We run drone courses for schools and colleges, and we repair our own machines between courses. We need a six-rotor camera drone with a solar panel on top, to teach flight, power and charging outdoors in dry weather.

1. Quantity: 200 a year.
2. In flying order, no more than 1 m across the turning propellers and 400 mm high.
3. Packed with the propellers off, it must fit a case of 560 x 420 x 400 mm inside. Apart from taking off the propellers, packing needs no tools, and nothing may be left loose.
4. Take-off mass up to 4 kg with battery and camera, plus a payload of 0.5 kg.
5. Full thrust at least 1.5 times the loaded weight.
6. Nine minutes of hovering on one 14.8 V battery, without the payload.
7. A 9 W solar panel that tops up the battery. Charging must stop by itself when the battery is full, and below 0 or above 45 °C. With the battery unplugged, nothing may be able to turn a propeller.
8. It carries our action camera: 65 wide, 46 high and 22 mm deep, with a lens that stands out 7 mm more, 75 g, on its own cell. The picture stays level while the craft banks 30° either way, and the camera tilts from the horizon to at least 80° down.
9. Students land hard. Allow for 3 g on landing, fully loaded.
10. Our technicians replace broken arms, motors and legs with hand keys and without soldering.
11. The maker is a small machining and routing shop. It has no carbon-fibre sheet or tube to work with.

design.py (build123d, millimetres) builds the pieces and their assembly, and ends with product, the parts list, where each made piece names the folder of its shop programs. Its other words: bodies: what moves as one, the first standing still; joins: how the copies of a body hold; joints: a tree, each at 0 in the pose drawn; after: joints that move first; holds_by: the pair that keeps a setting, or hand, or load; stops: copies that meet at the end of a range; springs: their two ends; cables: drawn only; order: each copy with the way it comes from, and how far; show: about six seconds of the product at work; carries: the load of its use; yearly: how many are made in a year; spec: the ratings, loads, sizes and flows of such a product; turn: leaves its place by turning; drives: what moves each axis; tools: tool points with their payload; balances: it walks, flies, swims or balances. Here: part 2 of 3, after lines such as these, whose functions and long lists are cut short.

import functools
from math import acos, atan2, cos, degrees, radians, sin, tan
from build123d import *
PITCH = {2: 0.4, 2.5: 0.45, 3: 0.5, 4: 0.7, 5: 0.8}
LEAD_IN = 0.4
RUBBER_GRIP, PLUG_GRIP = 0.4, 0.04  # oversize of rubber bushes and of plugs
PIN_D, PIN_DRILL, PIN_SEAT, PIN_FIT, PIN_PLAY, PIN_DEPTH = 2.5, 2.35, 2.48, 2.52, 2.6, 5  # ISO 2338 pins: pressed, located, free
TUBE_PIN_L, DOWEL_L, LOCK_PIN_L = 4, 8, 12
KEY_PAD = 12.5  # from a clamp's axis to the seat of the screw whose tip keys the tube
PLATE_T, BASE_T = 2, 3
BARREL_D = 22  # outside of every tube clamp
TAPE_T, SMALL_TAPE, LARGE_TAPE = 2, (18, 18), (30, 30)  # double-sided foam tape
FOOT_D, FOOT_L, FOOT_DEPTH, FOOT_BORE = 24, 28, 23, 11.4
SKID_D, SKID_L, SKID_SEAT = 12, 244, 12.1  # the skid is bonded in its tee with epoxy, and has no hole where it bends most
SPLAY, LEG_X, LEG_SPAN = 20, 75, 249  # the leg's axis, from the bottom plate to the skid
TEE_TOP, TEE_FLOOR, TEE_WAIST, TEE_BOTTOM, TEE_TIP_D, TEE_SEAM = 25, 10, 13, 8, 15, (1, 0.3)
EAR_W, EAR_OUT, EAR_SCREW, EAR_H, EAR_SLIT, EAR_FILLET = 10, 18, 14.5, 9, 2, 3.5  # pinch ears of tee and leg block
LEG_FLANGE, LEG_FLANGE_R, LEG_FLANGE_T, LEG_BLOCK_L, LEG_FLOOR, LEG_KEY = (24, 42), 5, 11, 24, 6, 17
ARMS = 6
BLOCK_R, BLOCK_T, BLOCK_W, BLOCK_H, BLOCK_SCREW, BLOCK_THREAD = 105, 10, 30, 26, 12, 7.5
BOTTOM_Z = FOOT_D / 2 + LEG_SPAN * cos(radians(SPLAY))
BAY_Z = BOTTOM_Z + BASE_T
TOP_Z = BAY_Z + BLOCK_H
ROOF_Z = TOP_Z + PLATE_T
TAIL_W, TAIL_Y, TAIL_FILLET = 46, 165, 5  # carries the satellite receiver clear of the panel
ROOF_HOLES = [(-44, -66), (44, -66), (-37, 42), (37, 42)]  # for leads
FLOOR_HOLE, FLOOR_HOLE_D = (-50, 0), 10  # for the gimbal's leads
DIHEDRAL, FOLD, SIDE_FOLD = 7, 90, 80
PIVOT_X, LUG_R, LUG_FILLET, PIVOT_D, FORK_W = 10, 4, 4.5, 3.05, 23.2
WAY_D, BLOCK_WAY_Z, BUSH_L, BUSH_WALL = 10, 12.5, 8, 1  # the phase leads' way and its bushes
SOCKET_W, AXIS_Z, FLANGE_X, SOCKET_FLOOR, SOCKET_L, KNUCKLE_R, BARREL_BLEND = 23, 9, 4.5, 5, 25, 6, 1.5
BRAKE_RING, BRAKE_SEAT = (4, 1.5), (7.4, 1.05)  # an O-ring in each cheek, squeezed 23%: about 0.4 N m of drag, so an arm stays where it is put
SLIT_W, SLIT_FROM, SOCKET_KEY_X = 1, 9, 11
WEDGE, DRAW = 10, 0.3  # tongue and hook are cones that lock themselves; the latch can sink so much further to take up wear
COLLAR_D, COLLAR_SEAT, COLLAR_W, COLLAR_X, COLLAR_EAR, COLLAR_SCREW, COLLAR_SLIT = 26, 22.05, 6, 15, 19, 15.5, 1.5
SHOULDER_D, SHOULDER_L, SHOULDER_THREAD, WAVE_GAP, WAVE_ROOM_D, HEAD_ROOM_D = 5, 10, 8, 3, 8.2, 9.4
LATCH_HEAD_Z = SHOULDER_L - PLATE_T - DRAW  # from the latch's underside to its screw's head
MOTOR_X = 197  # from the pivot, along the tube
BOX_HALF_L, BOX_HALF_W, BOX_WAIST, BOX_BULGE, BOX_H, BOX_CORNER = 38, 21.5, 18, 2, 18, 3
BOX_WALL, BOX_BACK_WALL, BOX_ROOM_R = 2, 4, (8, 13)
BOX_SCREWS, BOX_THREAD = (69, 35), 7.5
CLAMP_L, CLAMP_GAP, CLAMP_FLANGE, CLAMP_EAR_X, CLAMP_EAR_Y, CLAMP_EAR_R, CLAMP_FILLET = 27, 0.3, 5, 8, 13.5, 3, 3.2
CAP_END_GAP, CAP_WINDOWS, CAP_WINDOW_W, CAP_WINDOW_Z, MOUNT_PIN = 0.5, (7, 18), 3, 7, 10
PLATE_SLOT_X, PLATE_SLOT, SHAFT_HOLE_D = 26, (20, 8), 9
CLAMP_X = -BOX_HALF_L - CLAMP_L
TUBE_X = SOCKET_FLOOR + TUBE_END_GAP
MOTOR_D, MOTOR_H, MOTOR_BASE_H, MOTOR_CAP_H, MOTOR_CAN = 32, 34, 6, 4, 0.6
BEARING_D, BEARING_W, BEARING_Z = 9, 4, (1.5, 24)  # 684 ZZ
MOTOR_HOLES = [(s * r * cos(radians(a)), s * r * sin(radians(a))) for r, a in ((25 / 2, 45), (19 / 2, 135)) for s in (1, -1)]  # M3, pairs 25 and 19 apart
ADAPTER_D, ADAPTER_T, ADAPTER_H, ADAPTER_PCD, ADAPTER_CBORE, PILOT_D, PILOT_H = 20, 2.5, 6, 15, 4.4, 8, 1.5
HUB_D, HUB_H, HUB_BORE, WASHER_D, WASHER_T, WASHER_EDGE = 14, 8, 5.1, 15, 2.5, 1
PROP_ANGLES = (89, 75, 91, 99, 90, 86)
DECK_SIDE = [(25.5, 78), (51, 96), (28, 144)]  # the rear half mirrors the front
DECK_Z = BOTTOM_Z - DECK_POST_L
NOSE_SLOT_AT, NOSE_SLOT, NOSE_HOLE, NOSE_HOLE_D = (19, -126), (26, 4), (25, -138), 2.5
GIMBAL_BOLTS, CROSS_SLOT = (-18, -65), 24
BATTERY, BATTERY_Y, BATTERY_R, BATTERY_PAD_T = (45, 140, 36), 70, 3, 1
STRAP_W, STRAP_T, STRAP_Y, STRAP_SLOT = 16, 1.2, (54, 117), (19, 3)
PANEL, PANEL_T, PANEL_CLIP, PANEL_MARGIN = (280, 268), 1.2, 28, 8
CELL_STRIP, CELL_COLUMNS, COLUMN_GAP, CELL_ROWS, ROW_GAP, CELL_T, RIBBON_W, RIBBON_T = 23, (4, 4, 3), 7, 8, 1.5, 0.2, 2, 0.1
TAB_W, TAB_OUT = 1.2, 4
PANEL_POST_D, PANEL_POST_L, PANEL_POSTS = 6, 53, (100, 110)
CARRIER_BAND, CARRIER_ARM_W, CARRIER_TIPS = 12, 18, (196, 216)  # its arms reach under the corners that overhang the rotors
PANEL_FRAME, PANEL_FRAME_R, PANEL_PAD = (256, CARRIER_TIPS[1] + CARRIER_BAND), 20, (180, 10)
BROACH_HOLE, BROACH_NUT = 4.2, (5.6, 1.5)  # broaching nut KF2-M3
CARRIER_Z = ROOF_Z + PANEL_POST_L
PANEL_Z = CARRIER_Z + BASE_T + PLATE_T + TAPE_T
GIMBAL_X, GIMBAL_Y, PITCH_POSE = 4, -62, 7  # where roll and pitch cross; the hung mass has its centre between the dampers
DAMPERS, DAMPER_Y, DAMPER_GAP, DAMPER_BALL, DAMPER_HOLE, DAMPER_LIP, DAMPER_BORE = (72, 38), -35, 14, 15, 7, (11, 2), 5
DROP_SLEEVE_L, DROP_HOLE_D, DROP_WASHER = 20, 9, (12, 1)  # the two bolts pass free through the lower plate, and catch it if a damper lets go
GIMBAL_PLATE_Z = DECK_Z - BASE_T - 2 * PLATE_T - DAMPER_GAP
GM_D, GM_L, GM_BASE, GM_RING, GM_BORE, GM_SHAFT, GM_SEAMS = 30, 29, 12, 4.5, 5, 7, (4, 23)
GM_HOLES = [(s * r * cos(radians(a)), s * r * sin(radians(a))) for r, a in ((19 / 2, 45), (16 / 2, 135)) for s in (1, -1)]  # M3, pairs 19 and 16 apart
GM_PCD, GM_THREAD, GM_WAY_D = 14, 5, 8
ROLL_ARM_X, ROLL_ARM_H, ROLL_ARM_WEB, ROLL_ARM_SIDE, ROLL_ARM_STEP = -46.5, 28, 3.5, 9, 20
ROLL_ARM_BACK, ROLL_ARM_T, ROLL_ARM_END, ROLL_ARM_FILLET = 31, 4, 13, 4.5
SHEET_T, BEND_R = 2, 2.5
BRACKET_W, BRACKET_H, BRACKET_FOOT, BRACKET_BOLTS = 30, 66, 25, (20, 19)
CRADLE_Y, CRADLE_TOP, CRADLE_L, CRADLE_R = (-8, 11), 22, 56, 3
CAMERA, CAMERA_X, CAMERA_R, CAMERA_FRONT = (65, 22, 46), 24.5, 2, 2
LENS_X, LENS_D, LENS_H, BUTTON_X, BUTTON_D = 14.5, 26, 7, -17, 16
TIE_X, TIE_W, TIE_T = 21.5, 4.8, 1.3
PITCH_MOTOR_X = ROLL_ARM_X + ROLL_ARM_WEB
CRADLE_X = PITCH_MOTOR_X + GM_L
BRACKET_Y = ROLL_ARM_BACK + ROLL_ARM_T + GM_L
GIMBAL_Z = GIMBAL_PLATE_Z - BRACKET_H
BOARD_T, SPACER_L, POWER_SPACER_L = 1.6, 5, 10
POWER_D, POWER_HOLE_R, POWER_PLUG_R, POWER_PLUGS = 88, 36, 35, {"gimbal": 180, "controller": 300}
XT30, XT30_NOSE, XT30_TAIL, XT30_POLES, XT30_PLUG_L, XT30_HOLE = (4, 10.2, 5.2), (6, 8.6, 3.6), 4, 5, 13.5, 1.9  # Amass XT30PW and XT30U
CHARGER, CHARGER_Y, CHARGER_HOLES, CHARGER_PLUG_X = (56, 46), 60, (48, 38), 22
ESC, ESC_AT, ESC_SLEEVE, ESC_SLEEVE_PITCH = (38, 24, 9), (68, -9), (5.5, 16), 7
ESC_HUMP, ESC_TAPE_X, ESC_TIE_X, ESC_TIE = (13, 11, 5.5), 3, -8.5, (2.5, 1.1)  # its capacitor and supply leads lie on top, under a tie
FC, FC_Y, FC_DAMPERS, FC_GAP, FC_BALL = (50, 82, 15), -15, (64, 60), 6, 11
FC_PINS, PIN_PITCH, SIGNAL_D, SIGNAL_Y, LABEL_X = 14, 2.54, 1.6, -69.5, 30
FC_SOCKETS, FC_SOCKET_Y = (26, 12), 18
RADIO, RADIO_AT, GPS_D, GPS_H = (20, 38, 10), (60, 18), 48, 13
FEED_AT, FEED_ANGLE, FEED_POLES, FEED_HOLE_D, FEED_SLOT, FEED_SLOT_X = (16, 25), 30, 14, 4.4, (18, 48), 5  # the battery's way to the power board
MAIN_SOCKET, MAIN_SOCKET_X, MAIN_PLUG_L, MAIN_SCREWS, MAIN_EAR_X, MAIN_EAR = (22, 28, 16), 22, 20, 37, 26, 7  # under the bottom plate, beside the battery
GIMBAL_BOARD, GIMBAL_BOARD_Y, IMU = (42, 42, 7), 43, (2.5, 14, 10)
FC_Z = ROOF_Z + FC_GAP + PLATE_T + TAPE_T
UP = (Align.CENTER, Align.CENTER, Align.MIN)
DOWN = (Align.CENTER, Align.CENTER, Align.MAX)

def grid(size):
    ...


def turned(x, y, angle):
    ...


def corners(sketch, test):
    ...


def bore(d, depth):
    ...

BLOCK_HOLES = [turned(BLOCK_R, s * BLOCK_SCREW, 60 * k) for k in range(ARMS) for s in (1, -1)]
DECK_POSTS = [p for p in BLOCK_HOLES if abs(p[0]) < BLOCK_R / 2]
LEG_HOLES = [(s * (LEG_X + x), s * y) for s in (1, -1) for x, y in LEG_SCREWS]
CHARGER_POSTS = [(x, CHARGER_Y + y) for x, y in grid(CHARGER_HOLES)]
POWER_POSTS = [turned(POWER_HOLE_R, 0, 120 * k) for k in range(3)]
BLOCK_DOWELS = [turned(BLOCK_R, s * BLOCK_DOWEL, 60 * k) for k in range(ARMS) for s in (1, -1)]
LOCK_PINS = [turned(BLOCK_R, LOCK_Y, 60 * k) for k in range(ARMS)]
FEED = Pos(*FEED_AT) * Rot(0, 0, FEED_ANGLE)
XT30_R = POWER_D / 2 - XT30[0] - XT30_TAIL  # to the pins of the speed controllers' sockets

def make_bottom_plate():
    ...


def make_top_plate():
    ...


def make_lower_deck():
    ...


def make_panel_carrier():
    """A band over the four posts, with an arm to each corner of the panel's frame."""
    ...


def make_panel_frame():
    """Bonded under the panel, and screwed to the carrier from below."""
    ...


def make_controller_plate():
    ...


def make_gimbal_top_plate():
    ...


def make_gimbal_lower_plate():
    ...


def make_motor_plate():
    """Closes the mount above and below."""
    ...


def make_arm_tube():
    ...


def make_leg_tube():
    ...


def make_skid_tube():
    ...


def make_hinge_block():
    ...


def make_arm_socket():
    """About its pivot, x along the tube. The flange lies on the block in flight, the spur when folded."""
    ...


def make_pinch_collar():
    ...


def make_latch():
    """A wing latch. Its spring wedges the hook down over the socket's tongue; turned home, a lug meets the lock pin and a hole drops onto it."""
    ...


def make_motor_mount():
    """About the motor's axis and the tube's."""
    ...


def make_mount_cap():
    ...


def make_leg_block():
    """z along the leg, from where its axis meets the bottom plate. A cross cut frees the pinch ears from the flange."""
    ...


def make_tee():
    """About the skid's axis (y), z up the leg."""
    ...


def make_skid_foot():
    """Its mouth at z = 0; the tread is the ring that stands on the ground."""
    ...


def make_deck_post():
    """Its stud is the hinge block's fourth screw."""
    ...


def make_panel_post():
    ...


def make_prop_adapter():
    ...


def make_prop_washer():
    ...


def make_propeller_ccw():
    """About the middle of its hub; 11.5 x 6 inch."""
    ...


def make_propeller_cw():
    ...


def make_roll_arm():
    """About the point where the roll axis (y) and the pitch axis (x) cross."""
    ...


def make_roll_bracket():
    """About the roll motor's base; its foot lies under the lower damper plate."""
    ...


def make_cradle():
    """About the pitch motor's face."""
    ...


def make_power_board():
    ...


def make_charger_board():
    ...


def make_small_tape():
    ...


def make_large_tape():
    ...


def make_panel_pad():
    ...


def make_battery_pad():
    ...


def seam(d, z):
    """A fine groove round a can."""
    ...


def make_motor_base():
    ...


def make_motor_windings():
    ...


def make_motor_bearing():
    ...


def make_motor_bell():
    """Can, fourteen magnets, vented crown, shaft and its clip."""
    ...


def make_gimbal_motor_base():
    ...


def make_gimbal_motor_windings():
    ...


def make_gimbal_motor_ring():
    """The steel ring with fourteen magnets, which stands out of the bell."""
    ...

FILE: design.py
def make_gimbal_motor_bell():
    with BuildPart() as bell:
        with BuildSketch(Plane.XZ):
            Polygon((GM_BORE / 2, GM_THREAD), (GM_SHAFT / 2 + 1, GM_THREAD), (GM_SHAFT / 2 + 1, GM_THREAD + 0.95), (GM_SHAFT / 2, GM_THREAD + 0.95), (GM_SHAFT / 2, GM_L - 5.95),
                    (GM_SHAFT / 2 + 1, GM_L - 5.95), (GM_SHAFT / 2 + 1, GM_L - GM_THREAD), (GM_D / 2 - 1, GM_L - GM_THREAD), (GM_D / 2 - 1, GM_BASE + GM_RING),
                    (GM_D / 2, GM_BASE + GM_RING), (GM_D / 2, GM_L - 1), (GM_D / 2 - 1, GM_L), (GM_BORE / 2, GM_L), align=None)
        revolve(axis=Axis.Z)
        seam(GM_D, GM_SEAMS[1])
        with Locations((0, 0, GM_L)), PolarLocations(GM_PCD / 2, 4, 45):
            bore(2, GM_THREAD)
    return bell.part


def damper(gap, ball):
    """A hollow rubber ball with a neck and a lip at each end; z = 0 is the lower plate's upper face."""
    lip_d, lip_t = DAMPER_LIP
    with BuildPart() as piece:
        with BuildSketch(Plane.XZ):
            with BuildLine():
                half = [(DAMPER_BORE / 2, -PLATE_T - lip_t), (lip_d / 2 - 1, -PLATE_T - lip_t), (lip_d / 2, -PLATE_T), (DAMPER_HOLE / 2, -PLATE_T), (DAMPER_HOLE / 2, 0), (lip_d / 2 - 1, 0)]
                Polyline((DAMPER_BORE / 2, 1.5), *half)
                Polyline((DAMPER_BORE / 2, gap - 1.5), *[(r, gap - z) for r, z in half])
                ThreePointArc(half[-1], (ball / 2, gap / 2), (half[-1][0], gap))
                ThreePointArc((DAMPER_BORE / 2, 1.5), (ball / 2 - 2, gap / 2), (DAMPER_BORE / 2, gap - 1.5))
            make_face()
        revolve(axis=Axis.Z)
    return piece.part


def make_gimbal_damper():
    return damper(DAMPER_GAP, DAMPER_BALL)


def make_controller_damper():
    return damper(FC_GAP, FC_BALL)


FRONT = Plane.XZ.offset(CAMERA[1] / 2)  # the camera's face


def make_camera_body():
    with BuildPart() as body:
        with BuildSketch(FRONT.offset(-CAMERA_FRONT)):
            RectangleRounded(CAMERA[0], CAMERA[2], CAMERA_R)
        extrude(amount=CAMERA_FRONT - CAMERA[1])
        with Locations((BUTTON_X, 1, CAMERA[2] / 2)):
            Cylinder(5, 1.2)  # shutter
        with Locations(Plane.YZ.offset(CAMERA[0] / 2)), Locations((0, CAMERA[2] / 5)):
            Cylinder(4, 1.6)  # side button
        with Locations(FRONT.offset(-CAMERA_FRONT)), Locations((BUTTON_X, 0)):
            bore(BUTTON_D + 2.2, 1.1)  # room for the button's rim
    return body.part


def make_camera_front():
    with BuildPart() as cover:
        with BuildSketch(FRONT):
            RectangleRounded(CAMERA[0], CAMERA[2], CAMERA_R)
            with Locations((BUTTON_X, 0)):
                Circle(BUTTON_D / 2, mode=Mode.SUBTRACT)
        extrude(amount=-CAMERA_FRONT)
    return cover.part


def make_camera_button():
    with BuildPart() as button:
        Cylinder(BUTTON_D / 2 - 0.2, CAMERA_FRONT + 0.4, align=UP)
        chamfer(button.edges().group_by(Axis.Z)[-1], 0.3)
        Cylinder(BUTTON_D / 2 + 1, 1, align=DOWN)
    return button.part


def make_camera_lens():
    with BuildPart() as lens:
        with BuildSketch(Plane.XZ):
            with BuildLine():
                rim = Polyline((0, LENS_H - 0.5), (0, 0), (LENS_D / 2, 0), (LENS_D / 2, LENS_H - 2), (LENS_D / 2 - 2, LENS_H), (LENS_D / 2 - 4, LENS_H), (LENS_D / 2 - 4.5, LENS_H - 2.5),
                               (7.5, LENS_H - 2.5), (7.5, LENS_H - 1.2), (6.5, LENS_H - 1.2), (6, LENS_H - 2.5))
                RadiusArc(rim @ 1, rim @ 0, -10)
            make_face()
        revolve(axis=Axis.Z)
    return lens.part


def band(inside, thick, width):
    """A closed strap along y round the given outline in x and z."""
    with BuildPart() as strap:
        with BuildSketch(Plane.XZ):
            Polygon(*inside, align=None)
            offset(amount=thick)
            Polygon(*inside, align=None, mode=Mode.SUBTRACT)
        extrude(amount=width / 2, both=True)
    return strap.part


def make_camera_tie():
    y, z = CAMERA[1] / 2, CAMERA[2] / 2
    with BuildPart() as tie:
        add(band([(-y, z), (-y, -z), (CRADLE_Y[0], -z - SHEET_T), (y, -z - SHEET_T), (y, z)], TIE_T, TIE_W))
        with Locations((4 - y, 0, z)):
            Box(8, 7.9, 5.6, align=UP)  # ratchet head
    return tie.part


def make_battery():
    with BuildPart() as battery:
        Box(*BATTERY, align=UP)
        fillet(battery.edges().filter_by(Axis.Y), BATTERY_R)
    return battery.part


def battery_strap(half):
    top, x = BATTERY_PAD_T + BATTERY[2], BATTERY[0] / 2
    return band([(-half, -BASE_T), (half, -BASE_T), (half, 1), (x, top - 1), (x - 1, top), (1 - x, top), (-x, top - 1), (-half, 1)], STRAP_T, STRAP_W)


def make_front_strap():
    return battery_strap(DECK_SIDE[0][0])


def make_rear_strap():
    return battery_strap(BATTERY[0] / 2 + 0.1)


def make_payload_strap():
    """Through the deck's nose slots; drawn closed on the bare deck."""
    x = NOSE_SLOT_AT[0] - STRAP_T / 2
    return band([(-x, -BASE_T), (x, -BASE_T), (x, 0), (-x, 0)], STRAP_T, STRAP_W)


def make_battery_socket():
    """Its mouth toward +x."""
    long, wide, high = MAIN_SOCKET
    with BuildPart() as socket:
        Box(*MAIN_SOCKET, align=(Align.MIN, Align.CENTER, Align.MAX))
        with BuildSketch():
            with Locations((MAIN_EAR_X - MAIN_SOCKET_X, 0)):
                SlotCenterToCenter(MAIN_SCREWS, MAIN_EAR, rotation=90)
        extrude(amount=-MAIN_EAR)
        with Locations((long, 0, -high / 2)):
            Box(long, wide - 4, high - 4, mode=Mode.SUBTRACT)
        with Locations((MAIN_EAR_X - MAIN_SOCKET_X, 0)), GridLocations(0, MAIN_SCREWS, 1, 2):
            bore(3, MAIN_EAR)
    return socket.part


def make_battery_plug():
    long, wide, high = MAIN_SOCKET
    with BuildPart() as plug:
        Box(MAIN_PLUG_L, wide, high - 2, align=(Align.MIN, Align.CENTER, Align.CENTER))
        Box(long / 2, wide - 4 + PLUG_GRIP, high - 4 + PLUG_GRIP, align=(Align.MAX, Align.CENTER, Align.CENTER))
    return plug.part


def xt30_nose(less=0):
    """From the end; the two clipped corners key it."""
    with BuildSketch() as nose:
        Rectangle(XT30_NOSE[1] - less, XT30_NOSE[2] - less)
        chamfer(corners(nose, lambda a, b: a > 0), 1)
    return nose.sketch


def make_supply_socket():
    """About its pins, on the board's face; its nose points along x."""
    with BuildPart() as socket:
        with Locations((XT30_TAIL, 0)):
            Box(*XT30, align=(Align.MIN, Align.CENTER, Align.MIN))
        with BuildSketch(Plane.YZ.shift_origin((0, 0, XT30[2] / 2)).offset(XT30_TAIL + XT30[0])):
            add(xt30_nose())
        extrude(amount=XT30_NOSE[0])
        with Locations((0, 0, XT30[2] / 2)), GridLocations(0, XT30_POLES, 1, 2):
            Cylinder(XT30_HOLE / 2 - 0.1, XT30[2], align=DOWN)
            with Locations((XT30_TAIL / 2, 0)):
                Box(XT30_TAIL + 2, 2, 2)
    return socket.part


def make_supply_plug():
    with BuildPart() as plug:
        Box(XT30_PLUG_L, *XT30[1:], align=(Align.MIN, Align.CENTER, Align.CENTER))
        with BuildSketch(Plane.YZ):
            add(xt30_nose(PLUG_GRIP))
        extrude(amount=XT30_NOSE[0] + 0.5, mode=Mode.SUBTRACT)
    return plug.part


def make_speed_controller():
    """In its shrink sleeve, with three sleeved bullet sockets."""
    with BuildPart() as esc:
        Box(*ESC, align=UP)
        fillet(esc.edges().filter_by(Axis.X), 2.5)
        with Locations((-ESC[0] / 2, 0, ESC[2])):
            Box(*ESC_HUMP, align=(Align.MIN, Align.CENTER, Align.MIN))
        with BuildSketch(Plane.YZ.offset(ESC[0] / 2)):
            with Locations((0, ESC[2] / 2)), GridLocations(ESC_SLEEVE_PITCH, 0, 3, 1):
                Circle(ESC_SLEEVE[0] / 2)
        extrude(amount=ESC_SLEEVE[1])
    return esc.part


def make_controller_tie():
    y, top = ESC[1] / 2, ESC[2] + ESC_HUMP[2]
    side = [(y - 1.4, 0), (y, 1.4), (y, ESC[2] - 1), (ESC_HUMP[1] / 2, top)]
    with BuildPart() as tie:
        add(band([*side, *[(-a, b) for a, b in side[::-1]]], ESC_TIE[1], ESC_TIE[0]))
        with Locations((y, 0, ESC[2] / 2)):
            Box(3.8, 4.6, 4.6, align=(Align.MIN, Align.CENTER, Align.CENTER))  # ratchet head
    return tie.part


def make_flight_controller():
    """Its bank of servo pins, at 2.54 pitch, faces the nose."""
    with BuildPart() as case:
        Box(*FC, align=UP)
        fillet(case.edges().filter_by(Axis.Y), 2)
        with Locations((0, -FC[1] / 2, FC[2] / 2)):
            Box(FC_PINS * PIN_PITCH + 4, 12, 10, mode=Mode.SUBTRACT)
        with BuildSketch(Plane.XZ.offset(FC[1] / 2 - 6)):
            with Locations((0, FC[2] / 2)), GridLocations(PIN_PITCH, PIN_PITCH, FC_PINS, 3):
                Rectangle(0.8, 0.8)
        extrude(amount=5.5)
        with Locations((0, FC_SOCKET_Y, FC[2])), GridLocations(*FC_SOCKETS, 2, 3):
            Box(12, 4.5, 6, mode=Mode.SUBTRACT)  # JST-GH sockets
    return case.part


def cased(size):
    with BuildPart() as case:
        Box(*size, align=UP)
        fillet(case.edges().filter_by(Axis.Z), 1)
    return case.part


def make_receiver():
    return cased(RADIO)


def make_telemetry_radio():
    return cased(RADIO)


def make_gimbal_controller():
    return cased(GIMBAL_BOARD)


def make_gimbal_sensor():
    return cased(IMU)


def make_satellite_receiver():
    with BuildPart() as puck:
        Cylinder(GPS_D / 2, GPS_H, align=UP)
        fillet(puck.edges().group_by(Axis.Z)[-1], 5)
    return puck.part


def make_cable_label():
    """A paper flag wrapped round a lead along x."""
    with BuildPart() as label:
        with BuildSketch(Plane.YZ):
            Circle(1.1)
            Rectangle(0.4, 13, align=(Align.CENTER, Align.MIN))
            Circle(SIGNAL_D / 2, mode=Mode.SUBTRACT)
        extrude(amount=8, both=True)
    return label.part


def panel_outline(margin):
    with BuildSketch() as outline:
        Rectangle(PANEL[0] - 2 * margin, PANEL[1] - 2 * margin)
        chamfer(outline.vertices(), PANEL_CLIP - 0.7 * margin)
    return outline.sketch


COLUMN_X = [PANEL_MARGIN - PANEL[0] / 2 + CELL_STRIP * sum(CELL_COLUMNS[:k]) + COLUMN_GAP * k for k in range(len(CELL_COLUMNS))]
ROW_PITCH = (PANEL[1] - 2 * PANEL_MARGIN) / CELL_ROWS


def make_panel_laminate():
    with BuildPart() as laminate:
        extrude(panel_outline(0), PANEL_T)
    return laminate.part


def make_panel_cells():
    """24 cut cells. The clear film over them is left off"""
    with BuildPart() as cells:
        with BuildSketch():
            for x, strips in zip(COLUMN_X, CELL_COLUMNS):
                with Locations((x + strips * CELL_STRIP / 2, 0)), GridLocations(0, ROW_PITCH, 1, CELL_ROWS):
                    Rectangle(strips * CELL_STRIP, ROW_PITCH - ROW_GAP)
            add(panel_outline(PANEL_MARGIN - 3), mode=Mode.INTERSECT)
        extrude(amount=CELL_T)
    return cells.part


def make_panel_ribbon():
    """Tabs a column's cells in series; drawn in one length"""
    with BuildPart() as ribbon:
        Box(RIBBON_W, PANEL[1] - 2 * PANEL_MARGIN, RIBBON_T, align=UP)
    return ribbon.part


def make_panel_tab():
    """Lies between two rows of cells, and ends in the left margin."""
    with BuildPart() as tab:
        Box(TAB_OUT + CELL_STRIP * sum(CELL_COLUMNS) + COLUMN_GAP * (len(CELL_COLUMNS) - 1), TAB_W, RIBBON_T, align=(Align.MIN, Align.CENTER, Align.MIN))
    return tab.part


# ---------------------------------------------------------------- standard parts

def key_socket(top, across, depth):
    with BuildSketch(Plane.XY.offset(top)) as hexagon:
        RegularPolygon(across / 2, 6, major_radius=False)
    extrude(hexagon.sketch, -depth, mode=Mode.SUBTRACT)


def make_cap_screw(d, length):  # ISO 4762
    head, key = {2: (3.8, 1.5), 2.5: (4.5, 2), 3: (5.5, 2.5)}[d]
    with BuildPart() as screw:
        Cylinder(head / 2, d, align=UP)
        chamfer(screw.edges().group_by(Axis.Z)[-1], d / 12)
        Cylinder(d / 2, length, align=DOWN)
        key_socket(d, key, 0.55 * d)
    return screw.part


def make_button_screw(d, length):  # ISO 7380
    head, high, key = {2.5: (4.7, 1.4, 1.5), 3: (5.7, 1.65, 2)}[d]
    with BuildPart() as screw:
        with BuildSketch(Plane.XZ):
            with BuildLine():
                rim = Polyline((0.6 * key, high), (0, high), (0, -length), (d / 2, -length), (d / 2, 0), (head / 2, 0), (head / 2, 0.25))
                RadiusArc(rim @ 1, rim @ 0, -0.6 * head)
            make_face()
        revolve(axis=Axis.Z)
        key_socket(high, key, 0.6 * high)
    return screw.part


def make_countersunk_screw(length):  # ISO 10642 M3
    with BuildPart() as screw:
        Cone(3 / 2, 6.72 / 2, 1.86, align=DOWN)
        Cylinder(3 / 2, length, align=DOWN)
        key_socket(0, 2, 1.1)
    return screw.part


def make_lock_nut(d):  # ISO 10511
    across, body, high = {3: (5.5, 2.4, 4), 5: (8, 4.7, 6.2)}[d]
    with BuildPart() as nut:
        with BuildSketch():
            RegularPolygon(across / 2, 6, major_radius=False)
        extrude(amount=body)
        Cylinder(0.47 * across, high, align=UP)
        chamfer(nut.edges().group_by(Axis.Z)[-1], 0.4)
        Hole(d / 2)
    return nut.part


def make_shoulder_screw():  # 5 x 10, M4
    with BuildPart() as screw:
        with Locations((0, 0, SHOULDER_L)):
            Cylinder(9 / 2, 4, align=UP)
        chamfer(screw.edges().group_by(Axis.Z)[-1], 0.3)
        Cylinder(SHOULDER_D / 2, SHOULDER_L, align=UP)
        Cylinder(4 / 2, SHOULDER_THREAD, align=DOWN)
        key_socket(SHOULDER_L + 4, 2.5, 2)
    return screw.part


def sleeve(outside, inside, length):
    with BuildPart() as piece:
        Cylinder(outside / 2, length, align=UP)
        if inside:
            Hole(inside / 2)
    return piece.part


def make_wave_spring():
    return sleeve(7.8, 5.6, WAVE_GAP)


def make_brake_ring():
    with BuildPart() as ring:
        Torus(sum(BRAKE_RING) / 2, BRAKE_RING[1] / 2)
    return ring.part


def make_drop_washer():
    return sleeve(DROP_WASHER[0], 3.2, DROP_WASHER[1])


def make_broaching_nut():
    with BuildPart() as nut:
        Cylinder(BROACH_NUT[0] / 2, BROACH_NUT[1], align=UP)
        Cylinder(BROACH_HOLE / 2 + 0.025, BROACH_NUT[1], align=DOWN)  # knurled
        Hole(3 / 2)
    return nut.part


def make_spacer(length):
    return sleeve(6, 3.2, length)


def make_cable_bush(hole, length):
    with BuildPart() as bush:
        Cylinder((hole + RUBBER_GRIP) / 2, length, align=DOWN)
        chamfer(bush.edges().group_by(Axis.Z)[0], LEAD_IN)
        Cylinder(hole / 2 + BUSH_WALL, BUSH_WALL, align=UP)
        Hole(hole / 2 - BUSH_WALL)
    return bush.part


def make_pin(length):  # ISO 2338
    with BuildPart() as pin:
        Cylinder(PIN_D / 2, length, align=UP)
        chamfer(pin.edges().filter_by(GeomType.CIRCLE), 0.25)
    return pin.part


# ---------------------------------------------------------------- places

FLIP = Rot(180, 0, 0)
SECTOR = [Rot(0, 0, 60 * k) for k in range(ARMS)]
BLOCK = [s * Pos(BLOCK_R, 0, BAY_Z) for s in SECTOR]
PIVOT = [b * Pos(PIVOT_X, 0, LUG_R) for b in BLOCK]
ARM = [p * Rot(0, -DIHEDRAL, 0) for p in PIVOT]
COLLAR = [a * Pos(COLLAR_X + COLLAR_W, 0, AXIS_Z) * Plane(origin=(0, 0, 0), x_dir=(0, 1, 0), z_dir=(-1, 0, 0)).location * Rot(0, 0, 180) for a in ARM]
LATCH = [b * Pos(0, 0, BLOCK_H + PLATE_T + DRAW) for b in BLOCK]
MOUNT = [a * Pos(MOTOR_X, 0, AXIS_Z) for a in ARM]
MOTOR = [m * Pos(0, 0, BOX_H / 2 + PLATE_T) for m in MOUNT]
ROTOR = [m * Rot(0, 0, angle) for m, angle in zip(MOTOR, PROP_ANGLES)]
ADAPTER = [r * Pos(0, 0, MOTOR_H) for r in ROTOR]
HUB = [a * Pos(0, 0, ADAPTER_H + HUB_H / 2) for a in ADAPTER]
LEG = [Rot(0, 0, a) * Pos(LEG_X, 0, BOTTOM_Z) * Rot(0, -SPLAY, 0) for a in (0, 180)]
TEE = [leg * Pos(0, 0, -LEG_SPAN) * Rot(0, 0, a) for leg, a in zip(LEG, (0, 180))]
FEET = [t * Rot(s * 90, 0, 0) * Pos(0, 0, SKID_L / 2 - FOOT_DEPTH) for t in TEE for s in (1, -1)]
SIDE = [s * Rot(0, 0, -30) for s in SECTOR]
ESC_PLACE = [s * Pos(*ESC_AT, BAY_Z + TAPE_T) * Rot(0, 0, 90) for s in SIDE]
POWER = Pos(0, 0, BAY_Z + POWER_SPACER_L)
SUPPLY = [s * POWER * Pos(XT30_R, 0, BOARD_T) for s in SIDE]
SUPPLY_PLUG = [s * Pos(XT30_TAIL + XT30[0], 0, XT30[2] / 2) for s in SUPPLY]
MAIN = FEED * Pos(MAIN_SOCKET_X, 0, BOTTOM_Z)
MAIN_PLUG = MAIN * Pos(MAIN_SOCKET[0], 0, -MAIN_SOCKET[2] / 2)
CHARGE = Pos(0, CHARGER_Y, ROOF_Z + SPACER_L)
GIMBAL = Pos(GIMBAL_X, GIMBAL_Y, GIMBAL_Z)
DAMPED = Pos(GIMBAL_X, DAMPER_Y, GIMBAL_PLATE_Z)
DROP = [Pos(GIMBAL_X, y, DECK_Z - BASE_T - PLATE_T - DROP_SLEEVE_L) for y in GIMBAL_BOLTS]
STRIPS = [*[Pos(0, s * CARRIER_TIPS[1] / 2) for s in (1, -1)], *[Pos(s * (PANEL_FRAME[0] - CARRIER_BAND) / 2, 0) * Rot(0, 0, 90) for s in (1, 0, -1)]]
BRACKET = GIMBAL * Pos(0, BRACKET_Y, 0)
ROLL_MOTOR = BRACKET * Plane.XZ.location
PITCH_MOTOR = GIMBAL * Plane.YZ.offset(PITCH_MOTOR_X).location
TILTED = GIMBAL * Rot(-PITCH_POSE, 0, 0)
PITCH_BELL = TILTED * Plane.YZ.offset(PITCH_MOTOR_X).location
CAMERA_PLACE = TILTED * Pos(CAMERA_X, 0, 0)
LABELS = [Pos(s * LABEL_X, SIGNAL_Y, FC_Z + FC[2] / 2) * Rot(lean, 0, 0) for s, lean in ((-1, -15), (1, 160))]


def ring_of(d, count, start=0):
    return [Pos(*turned(d / 2, 0, start + 360 * k / count)) for k in range(count)]


if __name__ == "__main__":
    block, socket, collar, latch, tube = make_hinge_block(), make_arm_socket(), make_pinch_collar(), make_latch(), make_arm_tube()
    mount, cap, plate = make_motor_mount(), make_mount_cap(), make_motor_plate()
    pin, dowel, lock_pin, brake_ring = make_pin(TUBE_PIN_L), make_pin(DOWEL_L), make_pin(LOCK_PIN_L), make_brake_ring()
    hinge_bush, bush, gimbal_bush = make_cable_bush(WAY_D, BLOCK_T - 0.2), make_cable_bush(WAY_D, BUSH_L), make_cable_bush(GM_WAY_D, ROLL_ARM_T - 0.2)
    base, windings, bearing, bell = make_motor_base(), make_motor_windings(), make_motor_bearing(), make_motor_bell()
    adapter, washer, cw, ccw = make_prop_adapter(), make_prop_washer(), make_propeller_cw(), make_propeller_ccw()
    leg_block, leg, tee, skid, foot = make_leg_block(), make_leg_tube(), make_tee(), make_skid_tube(), make_skid_foot()
    deck_post, panel_post, spacer, small_tape, large_tape = make_deck_post(), make_panel_post(), make_spacer(SPACER_L), make_small_tape(), make_large_tape()
    panel_pad, tab, broaching_nut = make_panel_pad(), make_panel_tab(), make_broaching_nut()
    tall_spacer, drop_sleeve, drop_washer = make_spacer(POWER_SPACER_L), make_spacer(DROP_SLEEVE_L), make_drop_washer()
    supply_socket, supply_plug, esc_tie = make_supply_socket(), make_supply_plug(), make_controller_tie()
    gm_base, gm_windings, gm_ring, gm_bell = make_gimbal_motor_base(), make_gimbal_motor_windings(), make_gimbal_motor_ring(), make_gimbal_motor_bell()
    esc, ball, small_ball, ribbon, label = make_speed_controller(), make_gimbal_damper(), make_controller_damper(), make_panel_ribbon(), make_cable_label()
    m2x6, m2x8, m25x8, m25x10 = make_cap_screw(2, 6), make_cap_screw(2, 8), make_cap_screw(2.5, 8), make_cap_screw(2.5, 10)
    m3x6, m3x8, m3x35 = make_cap_screw(3, 6), make_cap_screw(3, 8), make_cap_screw(3, 35)
    b3x6, b3x8, b3x10, b3x14, b3x20 = [make_button_screw(3, length) for length in (6, 8, 10, 14, 20)]
    b25x5 = make_button_screw(2.5, 5)
    sunk, nut, prop_nut, shoulder, wave = make_countersunk_screw(8), make_lock_nut(3), make_lock_nut(5), make_shoulder_screw(), make_wave_spring()
    assembly = Compound(children=[
        Pos(0, 0, BOTTOM_Z) * make_bottom_plate(),  # Bottom plate-1
        Pos(0, 0, TOP_Z) * make_top_plate(),  # Top plate-1
        *[p * block for p in BLOCK],  # Hinge block
        *[Pos(*p, BAY_Z + PIN_DEPTH - DOWEL_L) * dowel for p in BLOCK_DOWELS],  # Block dowel
        *[Pos(*p, TOP_Z - PIN_DEPTH) * lock_pin for p in LOCK_PINS],  # Lock pin
        *[Pos(*p, ROOF_Z) * m3x8 for p in BLOCK_HOLES],  # Top screw
        *[Pos(*p, BOTTOM_Z) * FLIP * b3x8 for p in BLOCK_HOLES if p not in DECK_POSTS],  # Bottom screw
        *[p * Rot(90, 0, 0) * Pos(0, 0, BLOCK_W / 2) * m3x35 for p in PIVOT],  # Pivot bolt
        *[p * Rot(-90, 0, 0) * Pos(0, 0, BLOCK_W / 2) * nut for p in PIVOT],  # Pivot nut
        *[p * latch for p in LATCH],  # Latch
        *[p * Pos(0, 0, LATCH_HEAD_Z - WAVE_GAP) * wave for p in LATCH],  # Wave spring
        *[p * Pos(0, 0, BLOCK_H) * shoulder for p in BLOCK],  # Latch screw
        *[p * socket for p in ARM],  # Arm socket
        *[p * Rot(s * 90, 0, 0) * Pos(0, 0, (FORK_W / 2 + SOCKET_W / 2 - BRAKE_SEAT[1]) / 2) * brake_ring for p in PIVOT for s in (1, -1)],  # Brake ring
        *[p * collar for p in COLLAR],  # Pinch collar
        *[p * Pos(EAR_W / 2, -COLLAR_SCREW, COLLAR_W / 2) * Rot(0, 90, 0) * m25x10 for p in COLLAR],  # Collar screw
        *[p * Pos(TUBE_X, 0, AXIS_Z) * tube for p in ARM],  # Arm tube
        *[p * Pos(-BOX_HALF_L - MOUNT_PIN, 0, -BARREL_D / 2) * pin for p in MOUNT],  # Tube pin
        *[p * Pos(SOCKET_KEY_X, 0, AXIS_Z - KEY_PAD) * FLIP * b25x5 for p in ARM],  # Tube screw
        *[p * Pos(KEY_PAD, 0, -LEG_KEY) * Rot(0, 90, 0) * b25x5 for p in LEG],  # Tube screw
        *[p * Pos(-BLOCK_T / 2, 0, BLOCK_WAY_Z) * Rot(0, -90, 0) * hinge_bush for p in BLOCK],  # Hinge cable bush
        *[p * Pos(SOCKET_FLOOR, 0, AXIS_Z) * Rot(0, 90, 0) * bush for p in ARM],  # Cable bush
        *[p * Pos(BOX_BACK_WALL - BOX_HALF_L, 0, 0) * Rot(0, 90, 0) * bush for p in MOUNT],  # Cable bush
        *[p * mount for p in MOUNT[:4]],  # Red motor mount
        *[p * mount for p in MOUNT[4:]],  # Black motor mount
        *[p * cap for p in MOUNT[:4]],  # Red mount cap
        *[p * cap for p in MOUNT[4:]],  # Black mount cap
        *[p * Pos(CLAMP_X + CLAMP_EAR_X, s * CLAMP_EAR_Y, CLAMP_FLANGE) * m25x10 for p in MOUNT for s in (1, -1)],  # Cap screw
        *[p * Pos(0, 0, z) * plate for p in MOUNT for z in (BOX_H / 2, -BOX_H / 2 - PLATE_T)],  # Motor plate

        *[p * side * Pos(*q, BOX_H / 2 + PLATE_T) * m25x8 for p in MOUNT for side in (Pos(), FLIP) for q in grid(BOX_SCREWS)],  # Mount screw
        *[p * base for p in MOTOR],  # Motor base
        *[p * windings for p in MOTOR],  # Motor windings
        *[p * Pos(0, 0, z) * bearing for p in MOTOR for z in BEARING_Z],  # Motor bearing
        *[p * bell for p in ROTOR],  # Motor bell
        *[p * Pos(*q, -PLATE_T) * FLIP * m3x6 for p in MOTOR for q in MOTOR_HOLES],  # Motor screw
        *[p * adapter for p in ADAPTER],  # Prop adapter
        *[p * q * Pos(0, 0, ADAPTER_T) * m2x6 for p in ADAPTER for q in ring_of(ADAPTER_PCD, 3)],  # Adapter screw
        *[p * cw for p in HUB[0::2]],  # Propeller CW
        *[p * ccw for p in HUB[1::2]],  # Propeller CCW
        *[p * Pos(0, 0, HUB_H / 2) * washer for p in HUB],  # Prop washer
        *[p * Pos(0, 0, HUB_H / 2 + WASHER_T) * prop_nut for p in HUB],  # Prop nut
        *[p * leg_block for p in LEG],  # Leg block
        *[Pos(*p, BAY_Z) * b3x10 for p in LEG_HOLES],  # Leg screw
        *[p * Pos(0, 0, TEE_FLOOR - LEG_SPAN) * leg for p in LEG],  # Leg tube
        *[p * tee for p in TEE],  # Tee
        *[p * Pos(-EAR_SCREW, -EAR_W / 2, EAR_H / 2 - LEG_BLOCK_L) * Rot(90, 0, 0) * m25x10 for p in LEG],  # Pinch screw
        *[p * Pos(EAR_W / 2, EAR_SCREW, TEE_TOP - EAR_H / 2) * Rot(0, 90, 0) * m25x10 for p in TEE],  # Pinch screw
        *[p * skid for p in TEE],  # Skid tube
        *[p * foot for p in FEET],  # Skid foot
        *[Pos(*p, BOTTOM_Z) * deck_post for p in DECK_POSTS],  # Deck post
        Pos(0, 0, DECK_Z - BASE_T) * make_lower_deck(),  # Lower deck-1
        *[Pos(*p, DECK_Z - BASE_T) * FLIP * b3x8 for p in DECK_POSTS],  # Deck screw
        Pos(0, BATTERY_Y, DECK_Z) * make_battery_pad(),  # Battery pad-1
        Pos(0, BATTERY_Y, DECK_Z + BATTERY_PAD_T) * make_battery(),  # Battery-1
        Pos(0, STRAP_Y[0], DECK_Z) * make_front_strap(),  # Front strap-1
        Pos(0, STRAP_Y[1], DECK_Z) * make_rear_strap(),  # Rear strap-1
        Pos(0, NOSE_SLOT_AT[1], DECK_Z) * make_payload_strap(),  # Payload strap-1
        MAIN * make_battery_socket(),  # Battery socket-1
        MAIN_PLUG * make_battery_plug(),  # Battery plug-1
        *[FEED * Pos(MAIN_EAR_X, s * MAIN_SCREWS / 2, BAY_Z) * b3x8 for s in (1, -1)],  # Socket screw
        POWER * make_power_board(),  # Power board-1
        CHARGE * make_charger_board(),  # Charger board-1
        *[p * supply_socket for p in SUPPLY],  # Supply socket
        *[p * supply_plug for p in SUPPLY_PLUG],  # Supply plug
        *[Pos(*p, BAY_Z) * tall_spacer for p in POWER_POSTS],  # Tall spacer
        *[Pos(*p, BOTTOM_Z) * FLIP * b3x20 for p in POWER_POSTS],  # Long board screw
        *[Pos(*p, ROOF_Z) * spacer for p in CHARGER_POSTS],  # Spacer
        *[Pos(*p, TOP_Z) * FLIP * b3x14 for p in CHARGER_POSTS],  # Board screw
        *[p * Pos(*q, BOARD_T) * nut for p, posts in ((CHARGE, grid(CHARGER_HOLES)), (POWER, POWER_POSTS)) for q in posts],  # Board nut
        *[p * esc for p in ESC_PLACE],  # Speed controller
        *[p * Pos(ESC_TIE_X, 0) * Rot(0, 0, -90) * esc_tie for p in ESC_PLACE],  # Controller tie
        *[p * Pos(ESC_TAPE_X, 0, -TAPE_T) * small_tape for p in ESC_PLACE],  # Small tape
        *[Pos(s * RADIO_AT[0], RADIO_AT[1], ROOF_Z) * small_tape for s in (-1, 1)],  # Small tape
        DAMPED * Pos(0, GIMBAL_BOARD_Y, PLATE_T) * small_tape,  # Small tape-9
        Pos(-RADIO_AT[0], RADIO_AT[1], ROOF_Z + TAPE_T) * make_receiver(),  # Receiver-1
        Pos(*RADIO_AT, ROOF_Z + TAPE_T) * make_telemetry_radio(),  # Telemetry radio-1
        *[Pos(x, FC_Y + y, ROOF_Z) * small_ball for x, y in grid(FC_DAMPERS)],  # Controller damper
        Pos(0, FC_Y, ROOF_Z + FC_GAP) * make_controller_plate(),  # Controller plate-1
        Pos(0, FC_Y, FC_Z) * make_flight_controller(),  # Flight controller-1
        Pos(0, TAIL_Y, ROOF_Z + TAPE_T) * make_satellite_receiver(),  # Satellite receiver-1
        *[p * label for p in LABELS],  # Cable label
        *[Pos(*p, ROOF_Z) * panel_post for p in grid(PANEL_POSTS)],  # Panel post
        *[side * Pos(*p, z) * b3x8 for side, z in ((FLIP, -TOP_Z), (Pos(), CARRIER_Z + BASE_T)) for p in grid(PANEL_POSTS)],  # Post screw
        Pos(0, 0, CARRIER_Z) * make_panel_carrier(),  # Panel carrier-1
        Pos(0, 0, CARRIER_Z + BASE_T) * make_panel_frame(),  # Panel frame-1
        *[Pos(*p, PANEL_Z - TAPE_T) * broaching_nut for p in grid(CARRIER_TIPS)],  # Frame nut
        *[Pos(*p, CARRIER_Z) * FLIP * b3x6 for p in grid(CARRIER_TIPS)],  # Frame screw
        *[Pos(0, 0, PANEL_Z - TAPE_T) * p * panel_pad for p in STRIPS],  # Panel pad
        *[Pos(0, y, z) * large_tape for y, z in ((FC_Y, FC_Z - TAPE_T), (TAIL_Y, ROOF_Z))],  # Large tape
        Pos(0, 0, PANEL_Z) * make_panel_laminate(),  # Panel laminate-1
        Pos(0, 0, PANEL_Z + PANEL_T) * make_panel_cells(),  # Panel cells-1
        *[Pos(x + CELL_STRIP * k, 0, PANEL_Z + PANEL_T + CELL_T) * ribbon for x, strips in zip(COLUMN_X, CELL_COLUMNS) for k in range(1, strips)],  # Panel ribbon
        *[Pos(COLUMN_X[0] - TAB_OUT, ROW_PITCH * (k - CELL_ROWS / 2), PANEL_Z + PANEL_T) * tab for k in range(1, CELL_ROWS)],  # Panel tab
        DAMPED * Pos(0, 0, PLATE_T + DAMPER_GAP) * make_gimbal_top_plate(),  # Gimbal top plate-1
        DAMPED * make_gimbal_lower_plate(),  # Gimbal lower plate-1
        *[DAMPED * Pos(*p, PLATE_T) * ball for p in grid(DAMPERS)],  # Gimbal damper
        *[p * drop_sleeve for p in DROP],  # Drop sleeve
        *[p * FLIP * drop_washer for p in DROP],  # Drop washer
        *[p * Pos(0, 0, -DROP_WASHER[1]) * FLIP * m3x35 for p in DROP],  # Drop bolt
        *[BRACKET * Pos(s * BRACKET_BOLTS[0] / 2, BRACKET_BOLTS[1], BRACKET_H + PLATE_T) * b3x10 for s in (1, -1)],  # Gimbal bolt
        *[Pos(GIMBAL_X, y, DECK_Z) * nut for y in GIMBAL_BOLTS],  # Gimbal nut
        *[BRACKET * Pos(s * BRACKET_BOLTS[0] / 2, BRACKET_BOLTS[1], BRACKET_H - SHEET_T) * FLIP * nut for s in (1, -1)],  # Gimbal nut
        DAMPED * Pos(0, GIMBAL_BOARD_Y, PLATE_T + TAPE_T) * make_gimbal_controller(),  # Gimbal controller-1
        BRACKET * make_roll_bracket(),  # Roll bracket-1
        *[ROLL_MOTOR * Pos(*p, -SHEET_T) * FLIP * b3x6 for p in GM_HOLES],  # Roll motor screw
        *[p * gm_base for p in (ROLL_MOTOR, PITCH_MOTOR)],  # Gimbal motor base
        *[p * gm_windings for p in (ROLL_MOTOR, PITCH_MOTOR)],  # Gimbal motor windings
        *[p * gm_ring for p in (ROLL_MOTOR, PITCH_BELL)],  # Gimbal motor ring
        *[p * gm_bell for p in (ROLL_MOTOR, PITCH_BELL)],  # Gimbal motor bell
        GIMBAL * make_roll_arm(),  # Roll arm-1
        *[ROLL_MOTOR * p * Pos(0, 0, GM_L + ROLL_ARM_T) * m2x8 for p in ring_of(GM_PCD, 4, 45)],  # Roll arm screw
        *[PITCH_MOTOR * Pos(*p, -ROLL_ARM_WEB) * FLIP * sunk for p in GM_HOLES],  # Pitch motor screw
        *[ROLL_MOTOR * p * gimbal_bush for p in (Pos(0, 0, -SHEET_T) * FLIP, Pos(0, 0, GM_L + ROLL_ARM_T))],  # Gimbal cable bush
        PITCH_BELL * Pos(0, 0, GM_L + SHEET_T) * make_cable_bush(GM_WAY_D, SHEET_T - 0.2),  # Cradle cable bush-1
        TILTED * Pos(CRADLE_X, 0, 0) * make_cradle(),  # Cradle-1
        *[PITCH_BELL * p * Pos(0, 0, GM_L + SHEET_T) * m2x6 for p in ring_of(GM_PCD, 4, 45)],  # Cradle screw
        TILTED * Pos(CRADLE_X + SHEET_T + IMU[0] / 2, 1, 9) * make_gimbal_sensor(),  # Gimbal sensor-1
        CAMERA_PLACE * make_camera_body(),  # Camera body-1
        CAMERA_PLACE * make_camera_front(),  # Camera front-1
        CAMERA_PLACE * FRONT.location * Pos(BUTTON_X, 0, -CAMERA_FRONT) * make_camera_button(),  # Camera button-1
        CAMERA_PLACE * FRONT.location * Pos(LENS_X, 0, 0) * make_camera_lens(),  # Camera lens-1
        TILTED * Pos(TIE_X, 0, 0) * Rot(0, 0, 90) * make_camera_tie(),  # Camera tie-1
    ])

# ---------------------------------------------------------------- product

CARBON, RED, BLACK, ORANGE = "#2b2d30 plastic", "#c4202a anodised", "#1d1e21 anodised", "#e68a1e anodised"
LAMINATE, ALU = "phenolic laminate", "aluminium 6061-T6"
MOTOR_NAME = "brushless outrunner motor 2814, 580 KV, 16.8 V, 22 A, shaft 4"
GM_NAME = "brushless gimbal motor 2208, 80 KV, 14.8 V, 0.5 A, hollow shaft"
PANEL_NAME = "solar panel 12 V 9 W, 24 cells in thin laminate, 280 x 268"
CAMERA_NAME = "action camera 1080p with its own cell"


def made(folder, material, finish, **more):
    return {"folder": folder, "material": material, "finish": finish, **more}


def bought(name, material, finish, grams, **more):
    return {"bought": name, "material": material, "finish": finish, "grams": grams, **more}


def standard(name, finish="blackened steel"):
    return {"bought": name, "finish": finish}


def thread(d, start, end, male=False):
    return {"male": male, "d": d, "pitch": PITCH[d], "from": list(start), "to": list(end)}


def numbered(piece, count, group=0):
    """The names of the group's copies, where each group has so many."""
    return [f"{piece}-{group * count + n + 1}" for n in range(count)]


def spot(place, *point):
    return [round(v, 3) for v in (place * Pos(*point)).position]


def way(place, *direction):
    return [round(v, 5) for v in (place * Pos(*direction)).position - place.position]


def put(copies, direction=None, travel=30, **more):
    return {"put": [copies] if isinstance(copies, str) else list(copies), **({"from": list(direction), "travel": travel} if direction else {}), **more}


def group(name, *steps):
    return {"group": name, "steps": list(steps)}


def on(body, place, *points):
    return [(body, Vector(spot(place, *p))) for p in points]


def fixed(*points):
    return on("frame", Pos(), *points)


def lead(d, colour, points, bend=3.5):
    """A lead from corner to corner, bent to a radius of so many diameters."""
    ways = [(b[1] - a[1]).normalized() for a, b in zip(points, points[1:])]
    through = [(*points[0], ways[0])]
    for (body, corner), before, after in zip(points[1:], ways, ways[1:]):
        cut = bend * d * tan(radians(before.get_angle(after)) / 2)
        through += [(body, corner - before * cut, before), (body, corner + after * cut, after)] if cut > 0.3 else [(body, corner, after)]
    through.append((*points[-1], ways[-1]))
    return {"d": d, "finish": f"{colour} plastic", "through": [[body, [round(v, 2) for v in p], [round(v, 4) for v in w]] for body, p, w in through]}


def mount_of(k):
    return (f"Red motor mount-{k + 1}", f"Red mount cap-{k + 1}") if k < 4 else (f"Black motor mount-{k - 3}", f"Black mount cap-{k - 3}")


def bushes_of(k):
    """In the hinge block, the socket and the motor mount."""
    return [f"Hinge cable bush-{k + 1}", f"Cable bush-{k + 1}", f"Cable bush-{ARMS + k + 1}"]


def propeller_of(k):
    return f"Propeller {'CCW' if k % 2 else 'CW'}-{k // 2 + 1}"


def motor_of(k):
    return [f"Motor base-{k + 1}", f"Motor windings-{k + 1}", *numbered("Motor bearing", 2, k), f"Motor bell-{k + 1}"]


def gimbal_motor(n):
    return [f"Gimbal motor {part}-{n}" for part in ("base", "windings", "ring", "bell")]


CAMERA_PARTS = ["Camera body-1", "Camera front-1", "Camera button-1", "Camera lens-1"]
RIBBONS, TABS = numbered("Panel ribbon", sum(CELL_COLUMNS) - len(CELL_COLUMNS)), numbered("Panel tab", CELL_ROWS - 1)
PANEL_PARTS = ["Panel laminate-1", "Panel cells-1", *RIBBONS, *TABS]
ABOVE, BELOW = (0, 0, 1), (0, 0, -1)


def arm_steps(k):
    n, (mount, cap), (upper, lower) = k + 1, mount_of(k), numbered("Motor plate", 2, k)
    up, down, inward = way(ARM[k], 0, 0, 1), way(ARM[k], 0, 0, -1), way(ARM[k], -1, 0, 0)
    screws = numbered("Mount screw", 8, k)
    return group(f"arm {n}",
                 group(f"drive {n}", put(motor_of(k)), put(upper, down), put(numbered("Motor screw", 4, k), down),
                       put(f"Prop adapter-{n}", up), put(numbered("Adapter screw", 3, k), up)),
                 group(f"root {n}", put(f"Arm socket-{n}"), put([bushes_of(k)[1], f"Pinch collar-{n}"], way(ARM[k], 1, 0, 0))),
                 put(mount), put(f"Tube pin-{n}", down), put(f"Arm tube-{n}", up), put(cap, up), put(numbered("Cap screw", 2, k), up),
                 put(bushes_of(k)[2], path=[way(ARM[k], 2 * BUSH_L, 0, 0), way(ARM[k], 0, 0, BOX_H)]),
                 put(f"@drive {n}", up, 40), put(screws[:4], up), put(lower, down), put(screws[4:], down),
                 put(f"@root {n}", inward, 40), put(f"Tube screw-{n}", down), put(f"Collar screw-{n}", way(COLLAR[k], 1, 0, 0)),
                 *[put(ring, way(ARM[k], 0, s, 0), 10) for ring, s in zip(numbered("Brake ring", 2, k), (-1, 1))])


def leg_steps(k):
    n = k + 1
    return group(f"leg {n}", put(f"Tee-{n}"), put(f"Skid tube-{n}", (0, 1, 0), SKID_L),
                 *[put(f"Skid foot-{2 * k + j + 1}", way(FEET[2 * k + j], 0, 0, 1)) for j in (0, 1)],
                 put(f"Leg tube-{n}", way(LEG[k], 0, 0, 1)), put(f"Pinch screw-{n + 2}", way(TEE[k], 1, 0, 0)),
                 put(f"Leg block-{n}", way(LEG[k], 0, 0, 1)), put(f"Tube screw-{ARMS + n}", way(LEG[k], 1, 0, 0)), put(f"Pinch screw-{n}", way(LEG[k], 0, -1, 0)))


def block_steps(k):
    n = k + 1
    return group(f"block {n}", put(f"Hinge block-{n}"), put(numbered("Block dowel", 2, k), BELOW, 10), put(f"Lock pin-{n}", ABOVE, 10), put(bushes_of(k)[0], way(BLOCK[k], -1, 0, 0)))


def phase_lead(k, j):
    """From the speed controller's bullet socket through hinge and tube, up into the motor. It lies in waves in the tube: 20 of slack, of which the fold takes 14."""
    waves = [(SOCKET_L + 19 * n, 6.8 * (-1) ** n) for n in range(7)]
    y, out, mid = 2.4 * (j - 1), ESC[0] / 2 + ESC_SLEEVE[1], ESC[2] / 2
    socket_y = (j - 1) * ESC_SLEEVE_PITCH
    return lead(2, ("blue", "black", "red")[j], [
        *on("frame", ESC_PLACE[k], (out, socket_y, mid), (out + 5, socket_y, mid)),
        *on("frame", BLOCK[k], (-12, y, BLOCK_WAY_Z), (0, y, BLOCK_WAY_Z)),
        *on(f"arm {k + 1}", ARM[k], (SOCKET_L / 2, y, AXIS_Z), *[(x, y, AXIS_Z + z) for x, z in waves]),
        *on(f"arm {k + 1}", MOUNT[k], (-BOX_HALF_L - BUSH_L, y, 0), (-PLATE_SLOT_X + 1, y, 0), (-PLATE_SLOT_X + 1, y, BOX_H / 2 + PLATE_T + 3.5), (3 - MOTOR_D / 2, y, BOX_H / 2 + PLATE_T + 3.5))])


CHARGE_Z, JST_Z = ROOF_Z + SPACER_L + BOARD_T, BAY_Z + POWER_SPACER_L + BOARD_T + 3
LOFT_Z, ARCH_Z = TOP_Z - 6.5, FC_Z + FC[2] + 9  # leads run under the top plate, and arch over the flight controller
POLES, MAIN_Z = ((1, "red"), (-1, "black")), MAIN_PLUG.position.Z


def battery_lead(d, colour, at_pack, at_plug, nested=0):
    """Out of the pack's side near its front end, and up in a U-turn into the back of its plug."""
    back = MAIN_SOCKET_X + MAIN_SOCKET[0] + MAIN_PLUG_L
    side, turn = (BATTERY[0] / 2 - FEED_AT[0]) / cos(radians(FEED_ANGLE)) + at_pack * tan(radians(FEED_ANGLE)), back + 22 - nested
    return lead(d, colour, on("frame", FEED, (side, at_pack, DECK_Z + 8 + nested), (turn, at_pack, MAIN_Z - 46 + nested), (turn, at_plug, MAIN_Z), (back, at_plug, MAIN_Z)), 3.2)


def board_plug(name, out, across):
    """A point so far outside the power board's rim, in line with one of its small plugs."""
    return (*turned(POWER_D / 2 + out, across, POWER_PLUGS[name]), JST_Z)


def esc_lead(k, pole, colour):
    start, t, z = POWER_D / 2 + XT30_PLUG_L, -pole * XT30_POLES / 2, SUPPLY_PLUG[k].position.Z
    r = ESC_AT[0] + 0.6 + t
    return lead(2.4, colour, on("frame", SIDE[k], (start, t, z), (r, t, z), (r, ESC_AT[1] - ESC[0] / 2 + ESC_HUMP[0], z)))


def signal_lead(k):  # a twisted pair, white and black, drawn as one
    side, j = (1, k) if k < 3 else (-1, 5 - k)
    x, y, z = side * PIN_PITCH * (1.5 + 2 * j), SIGNAL_Y + 3 * j, FC_Z + FC[2] / 2
    hole, end = side * (ROOF_HOLES[1][0] + (2.5, 0, -2.5)[j]), turned(ESC_AT[0] + 8, 3, 60 * k - 30)
    round_board = [(hole, end[1] - 22, LOFT_Z - 1)] if k == 2 else []
    return lead(SIGNAL_D, "white", fixed((x, FC_Y - FC[1] / 2, z), (x, y, z), (hole, y, z), (hole, y, LOFT_Z + 1 - j), *round_board, (*end, LOFT_Z + 1 - j), (*end, BAY_Z + TAPE_T + ESC[2])))


def to_controller(side, row, nested=0):
    x, y = side * FC_SOCKETS[0] / 2 + nested, FC_Y + FC_SOCKET_Y + row * FC_SOCKETS[1]
    return (x, y, ARCH_Z - nested), (x, y, FC_Z + FC[2] - 3)


def to_gimbal(y):
    """Down through the bottom plate and past the deck's waist, to the side of the gimbal's controller."""
    z, waist = GIMBAL_PLATE_Z + PLATE_T + TAPE_T + GIMBAL_BOARD[2] / 2, -DECK_SIDE[0][0] - 5
    return (FLOOR_HOLE[0], y, BOTTOM_Z - 10), (waist, 8 + y, DECK_Z + 12), (waist, 8 + y, z), (GIMBAL_X - GIMBAL_BOARD[0] / 2, 8 + y, z)


def from_gimbal_board(x, dz):
    z, y = GIMBAL_PLATE_Z + PLATE_T + TAPE_T + GIMBAL_BOARD[2] / 2, DAMPER_Y + GIMBAL_BOARD_Y + GIMBAL_BOARD[1] / 2
    behind = y + 7
    return fixed((GIMBAL_X + x, y, z), (GIMBAL_X + x, behind, z), (GIMBAL_X + x, behind, GIMBAL_Z + dz))
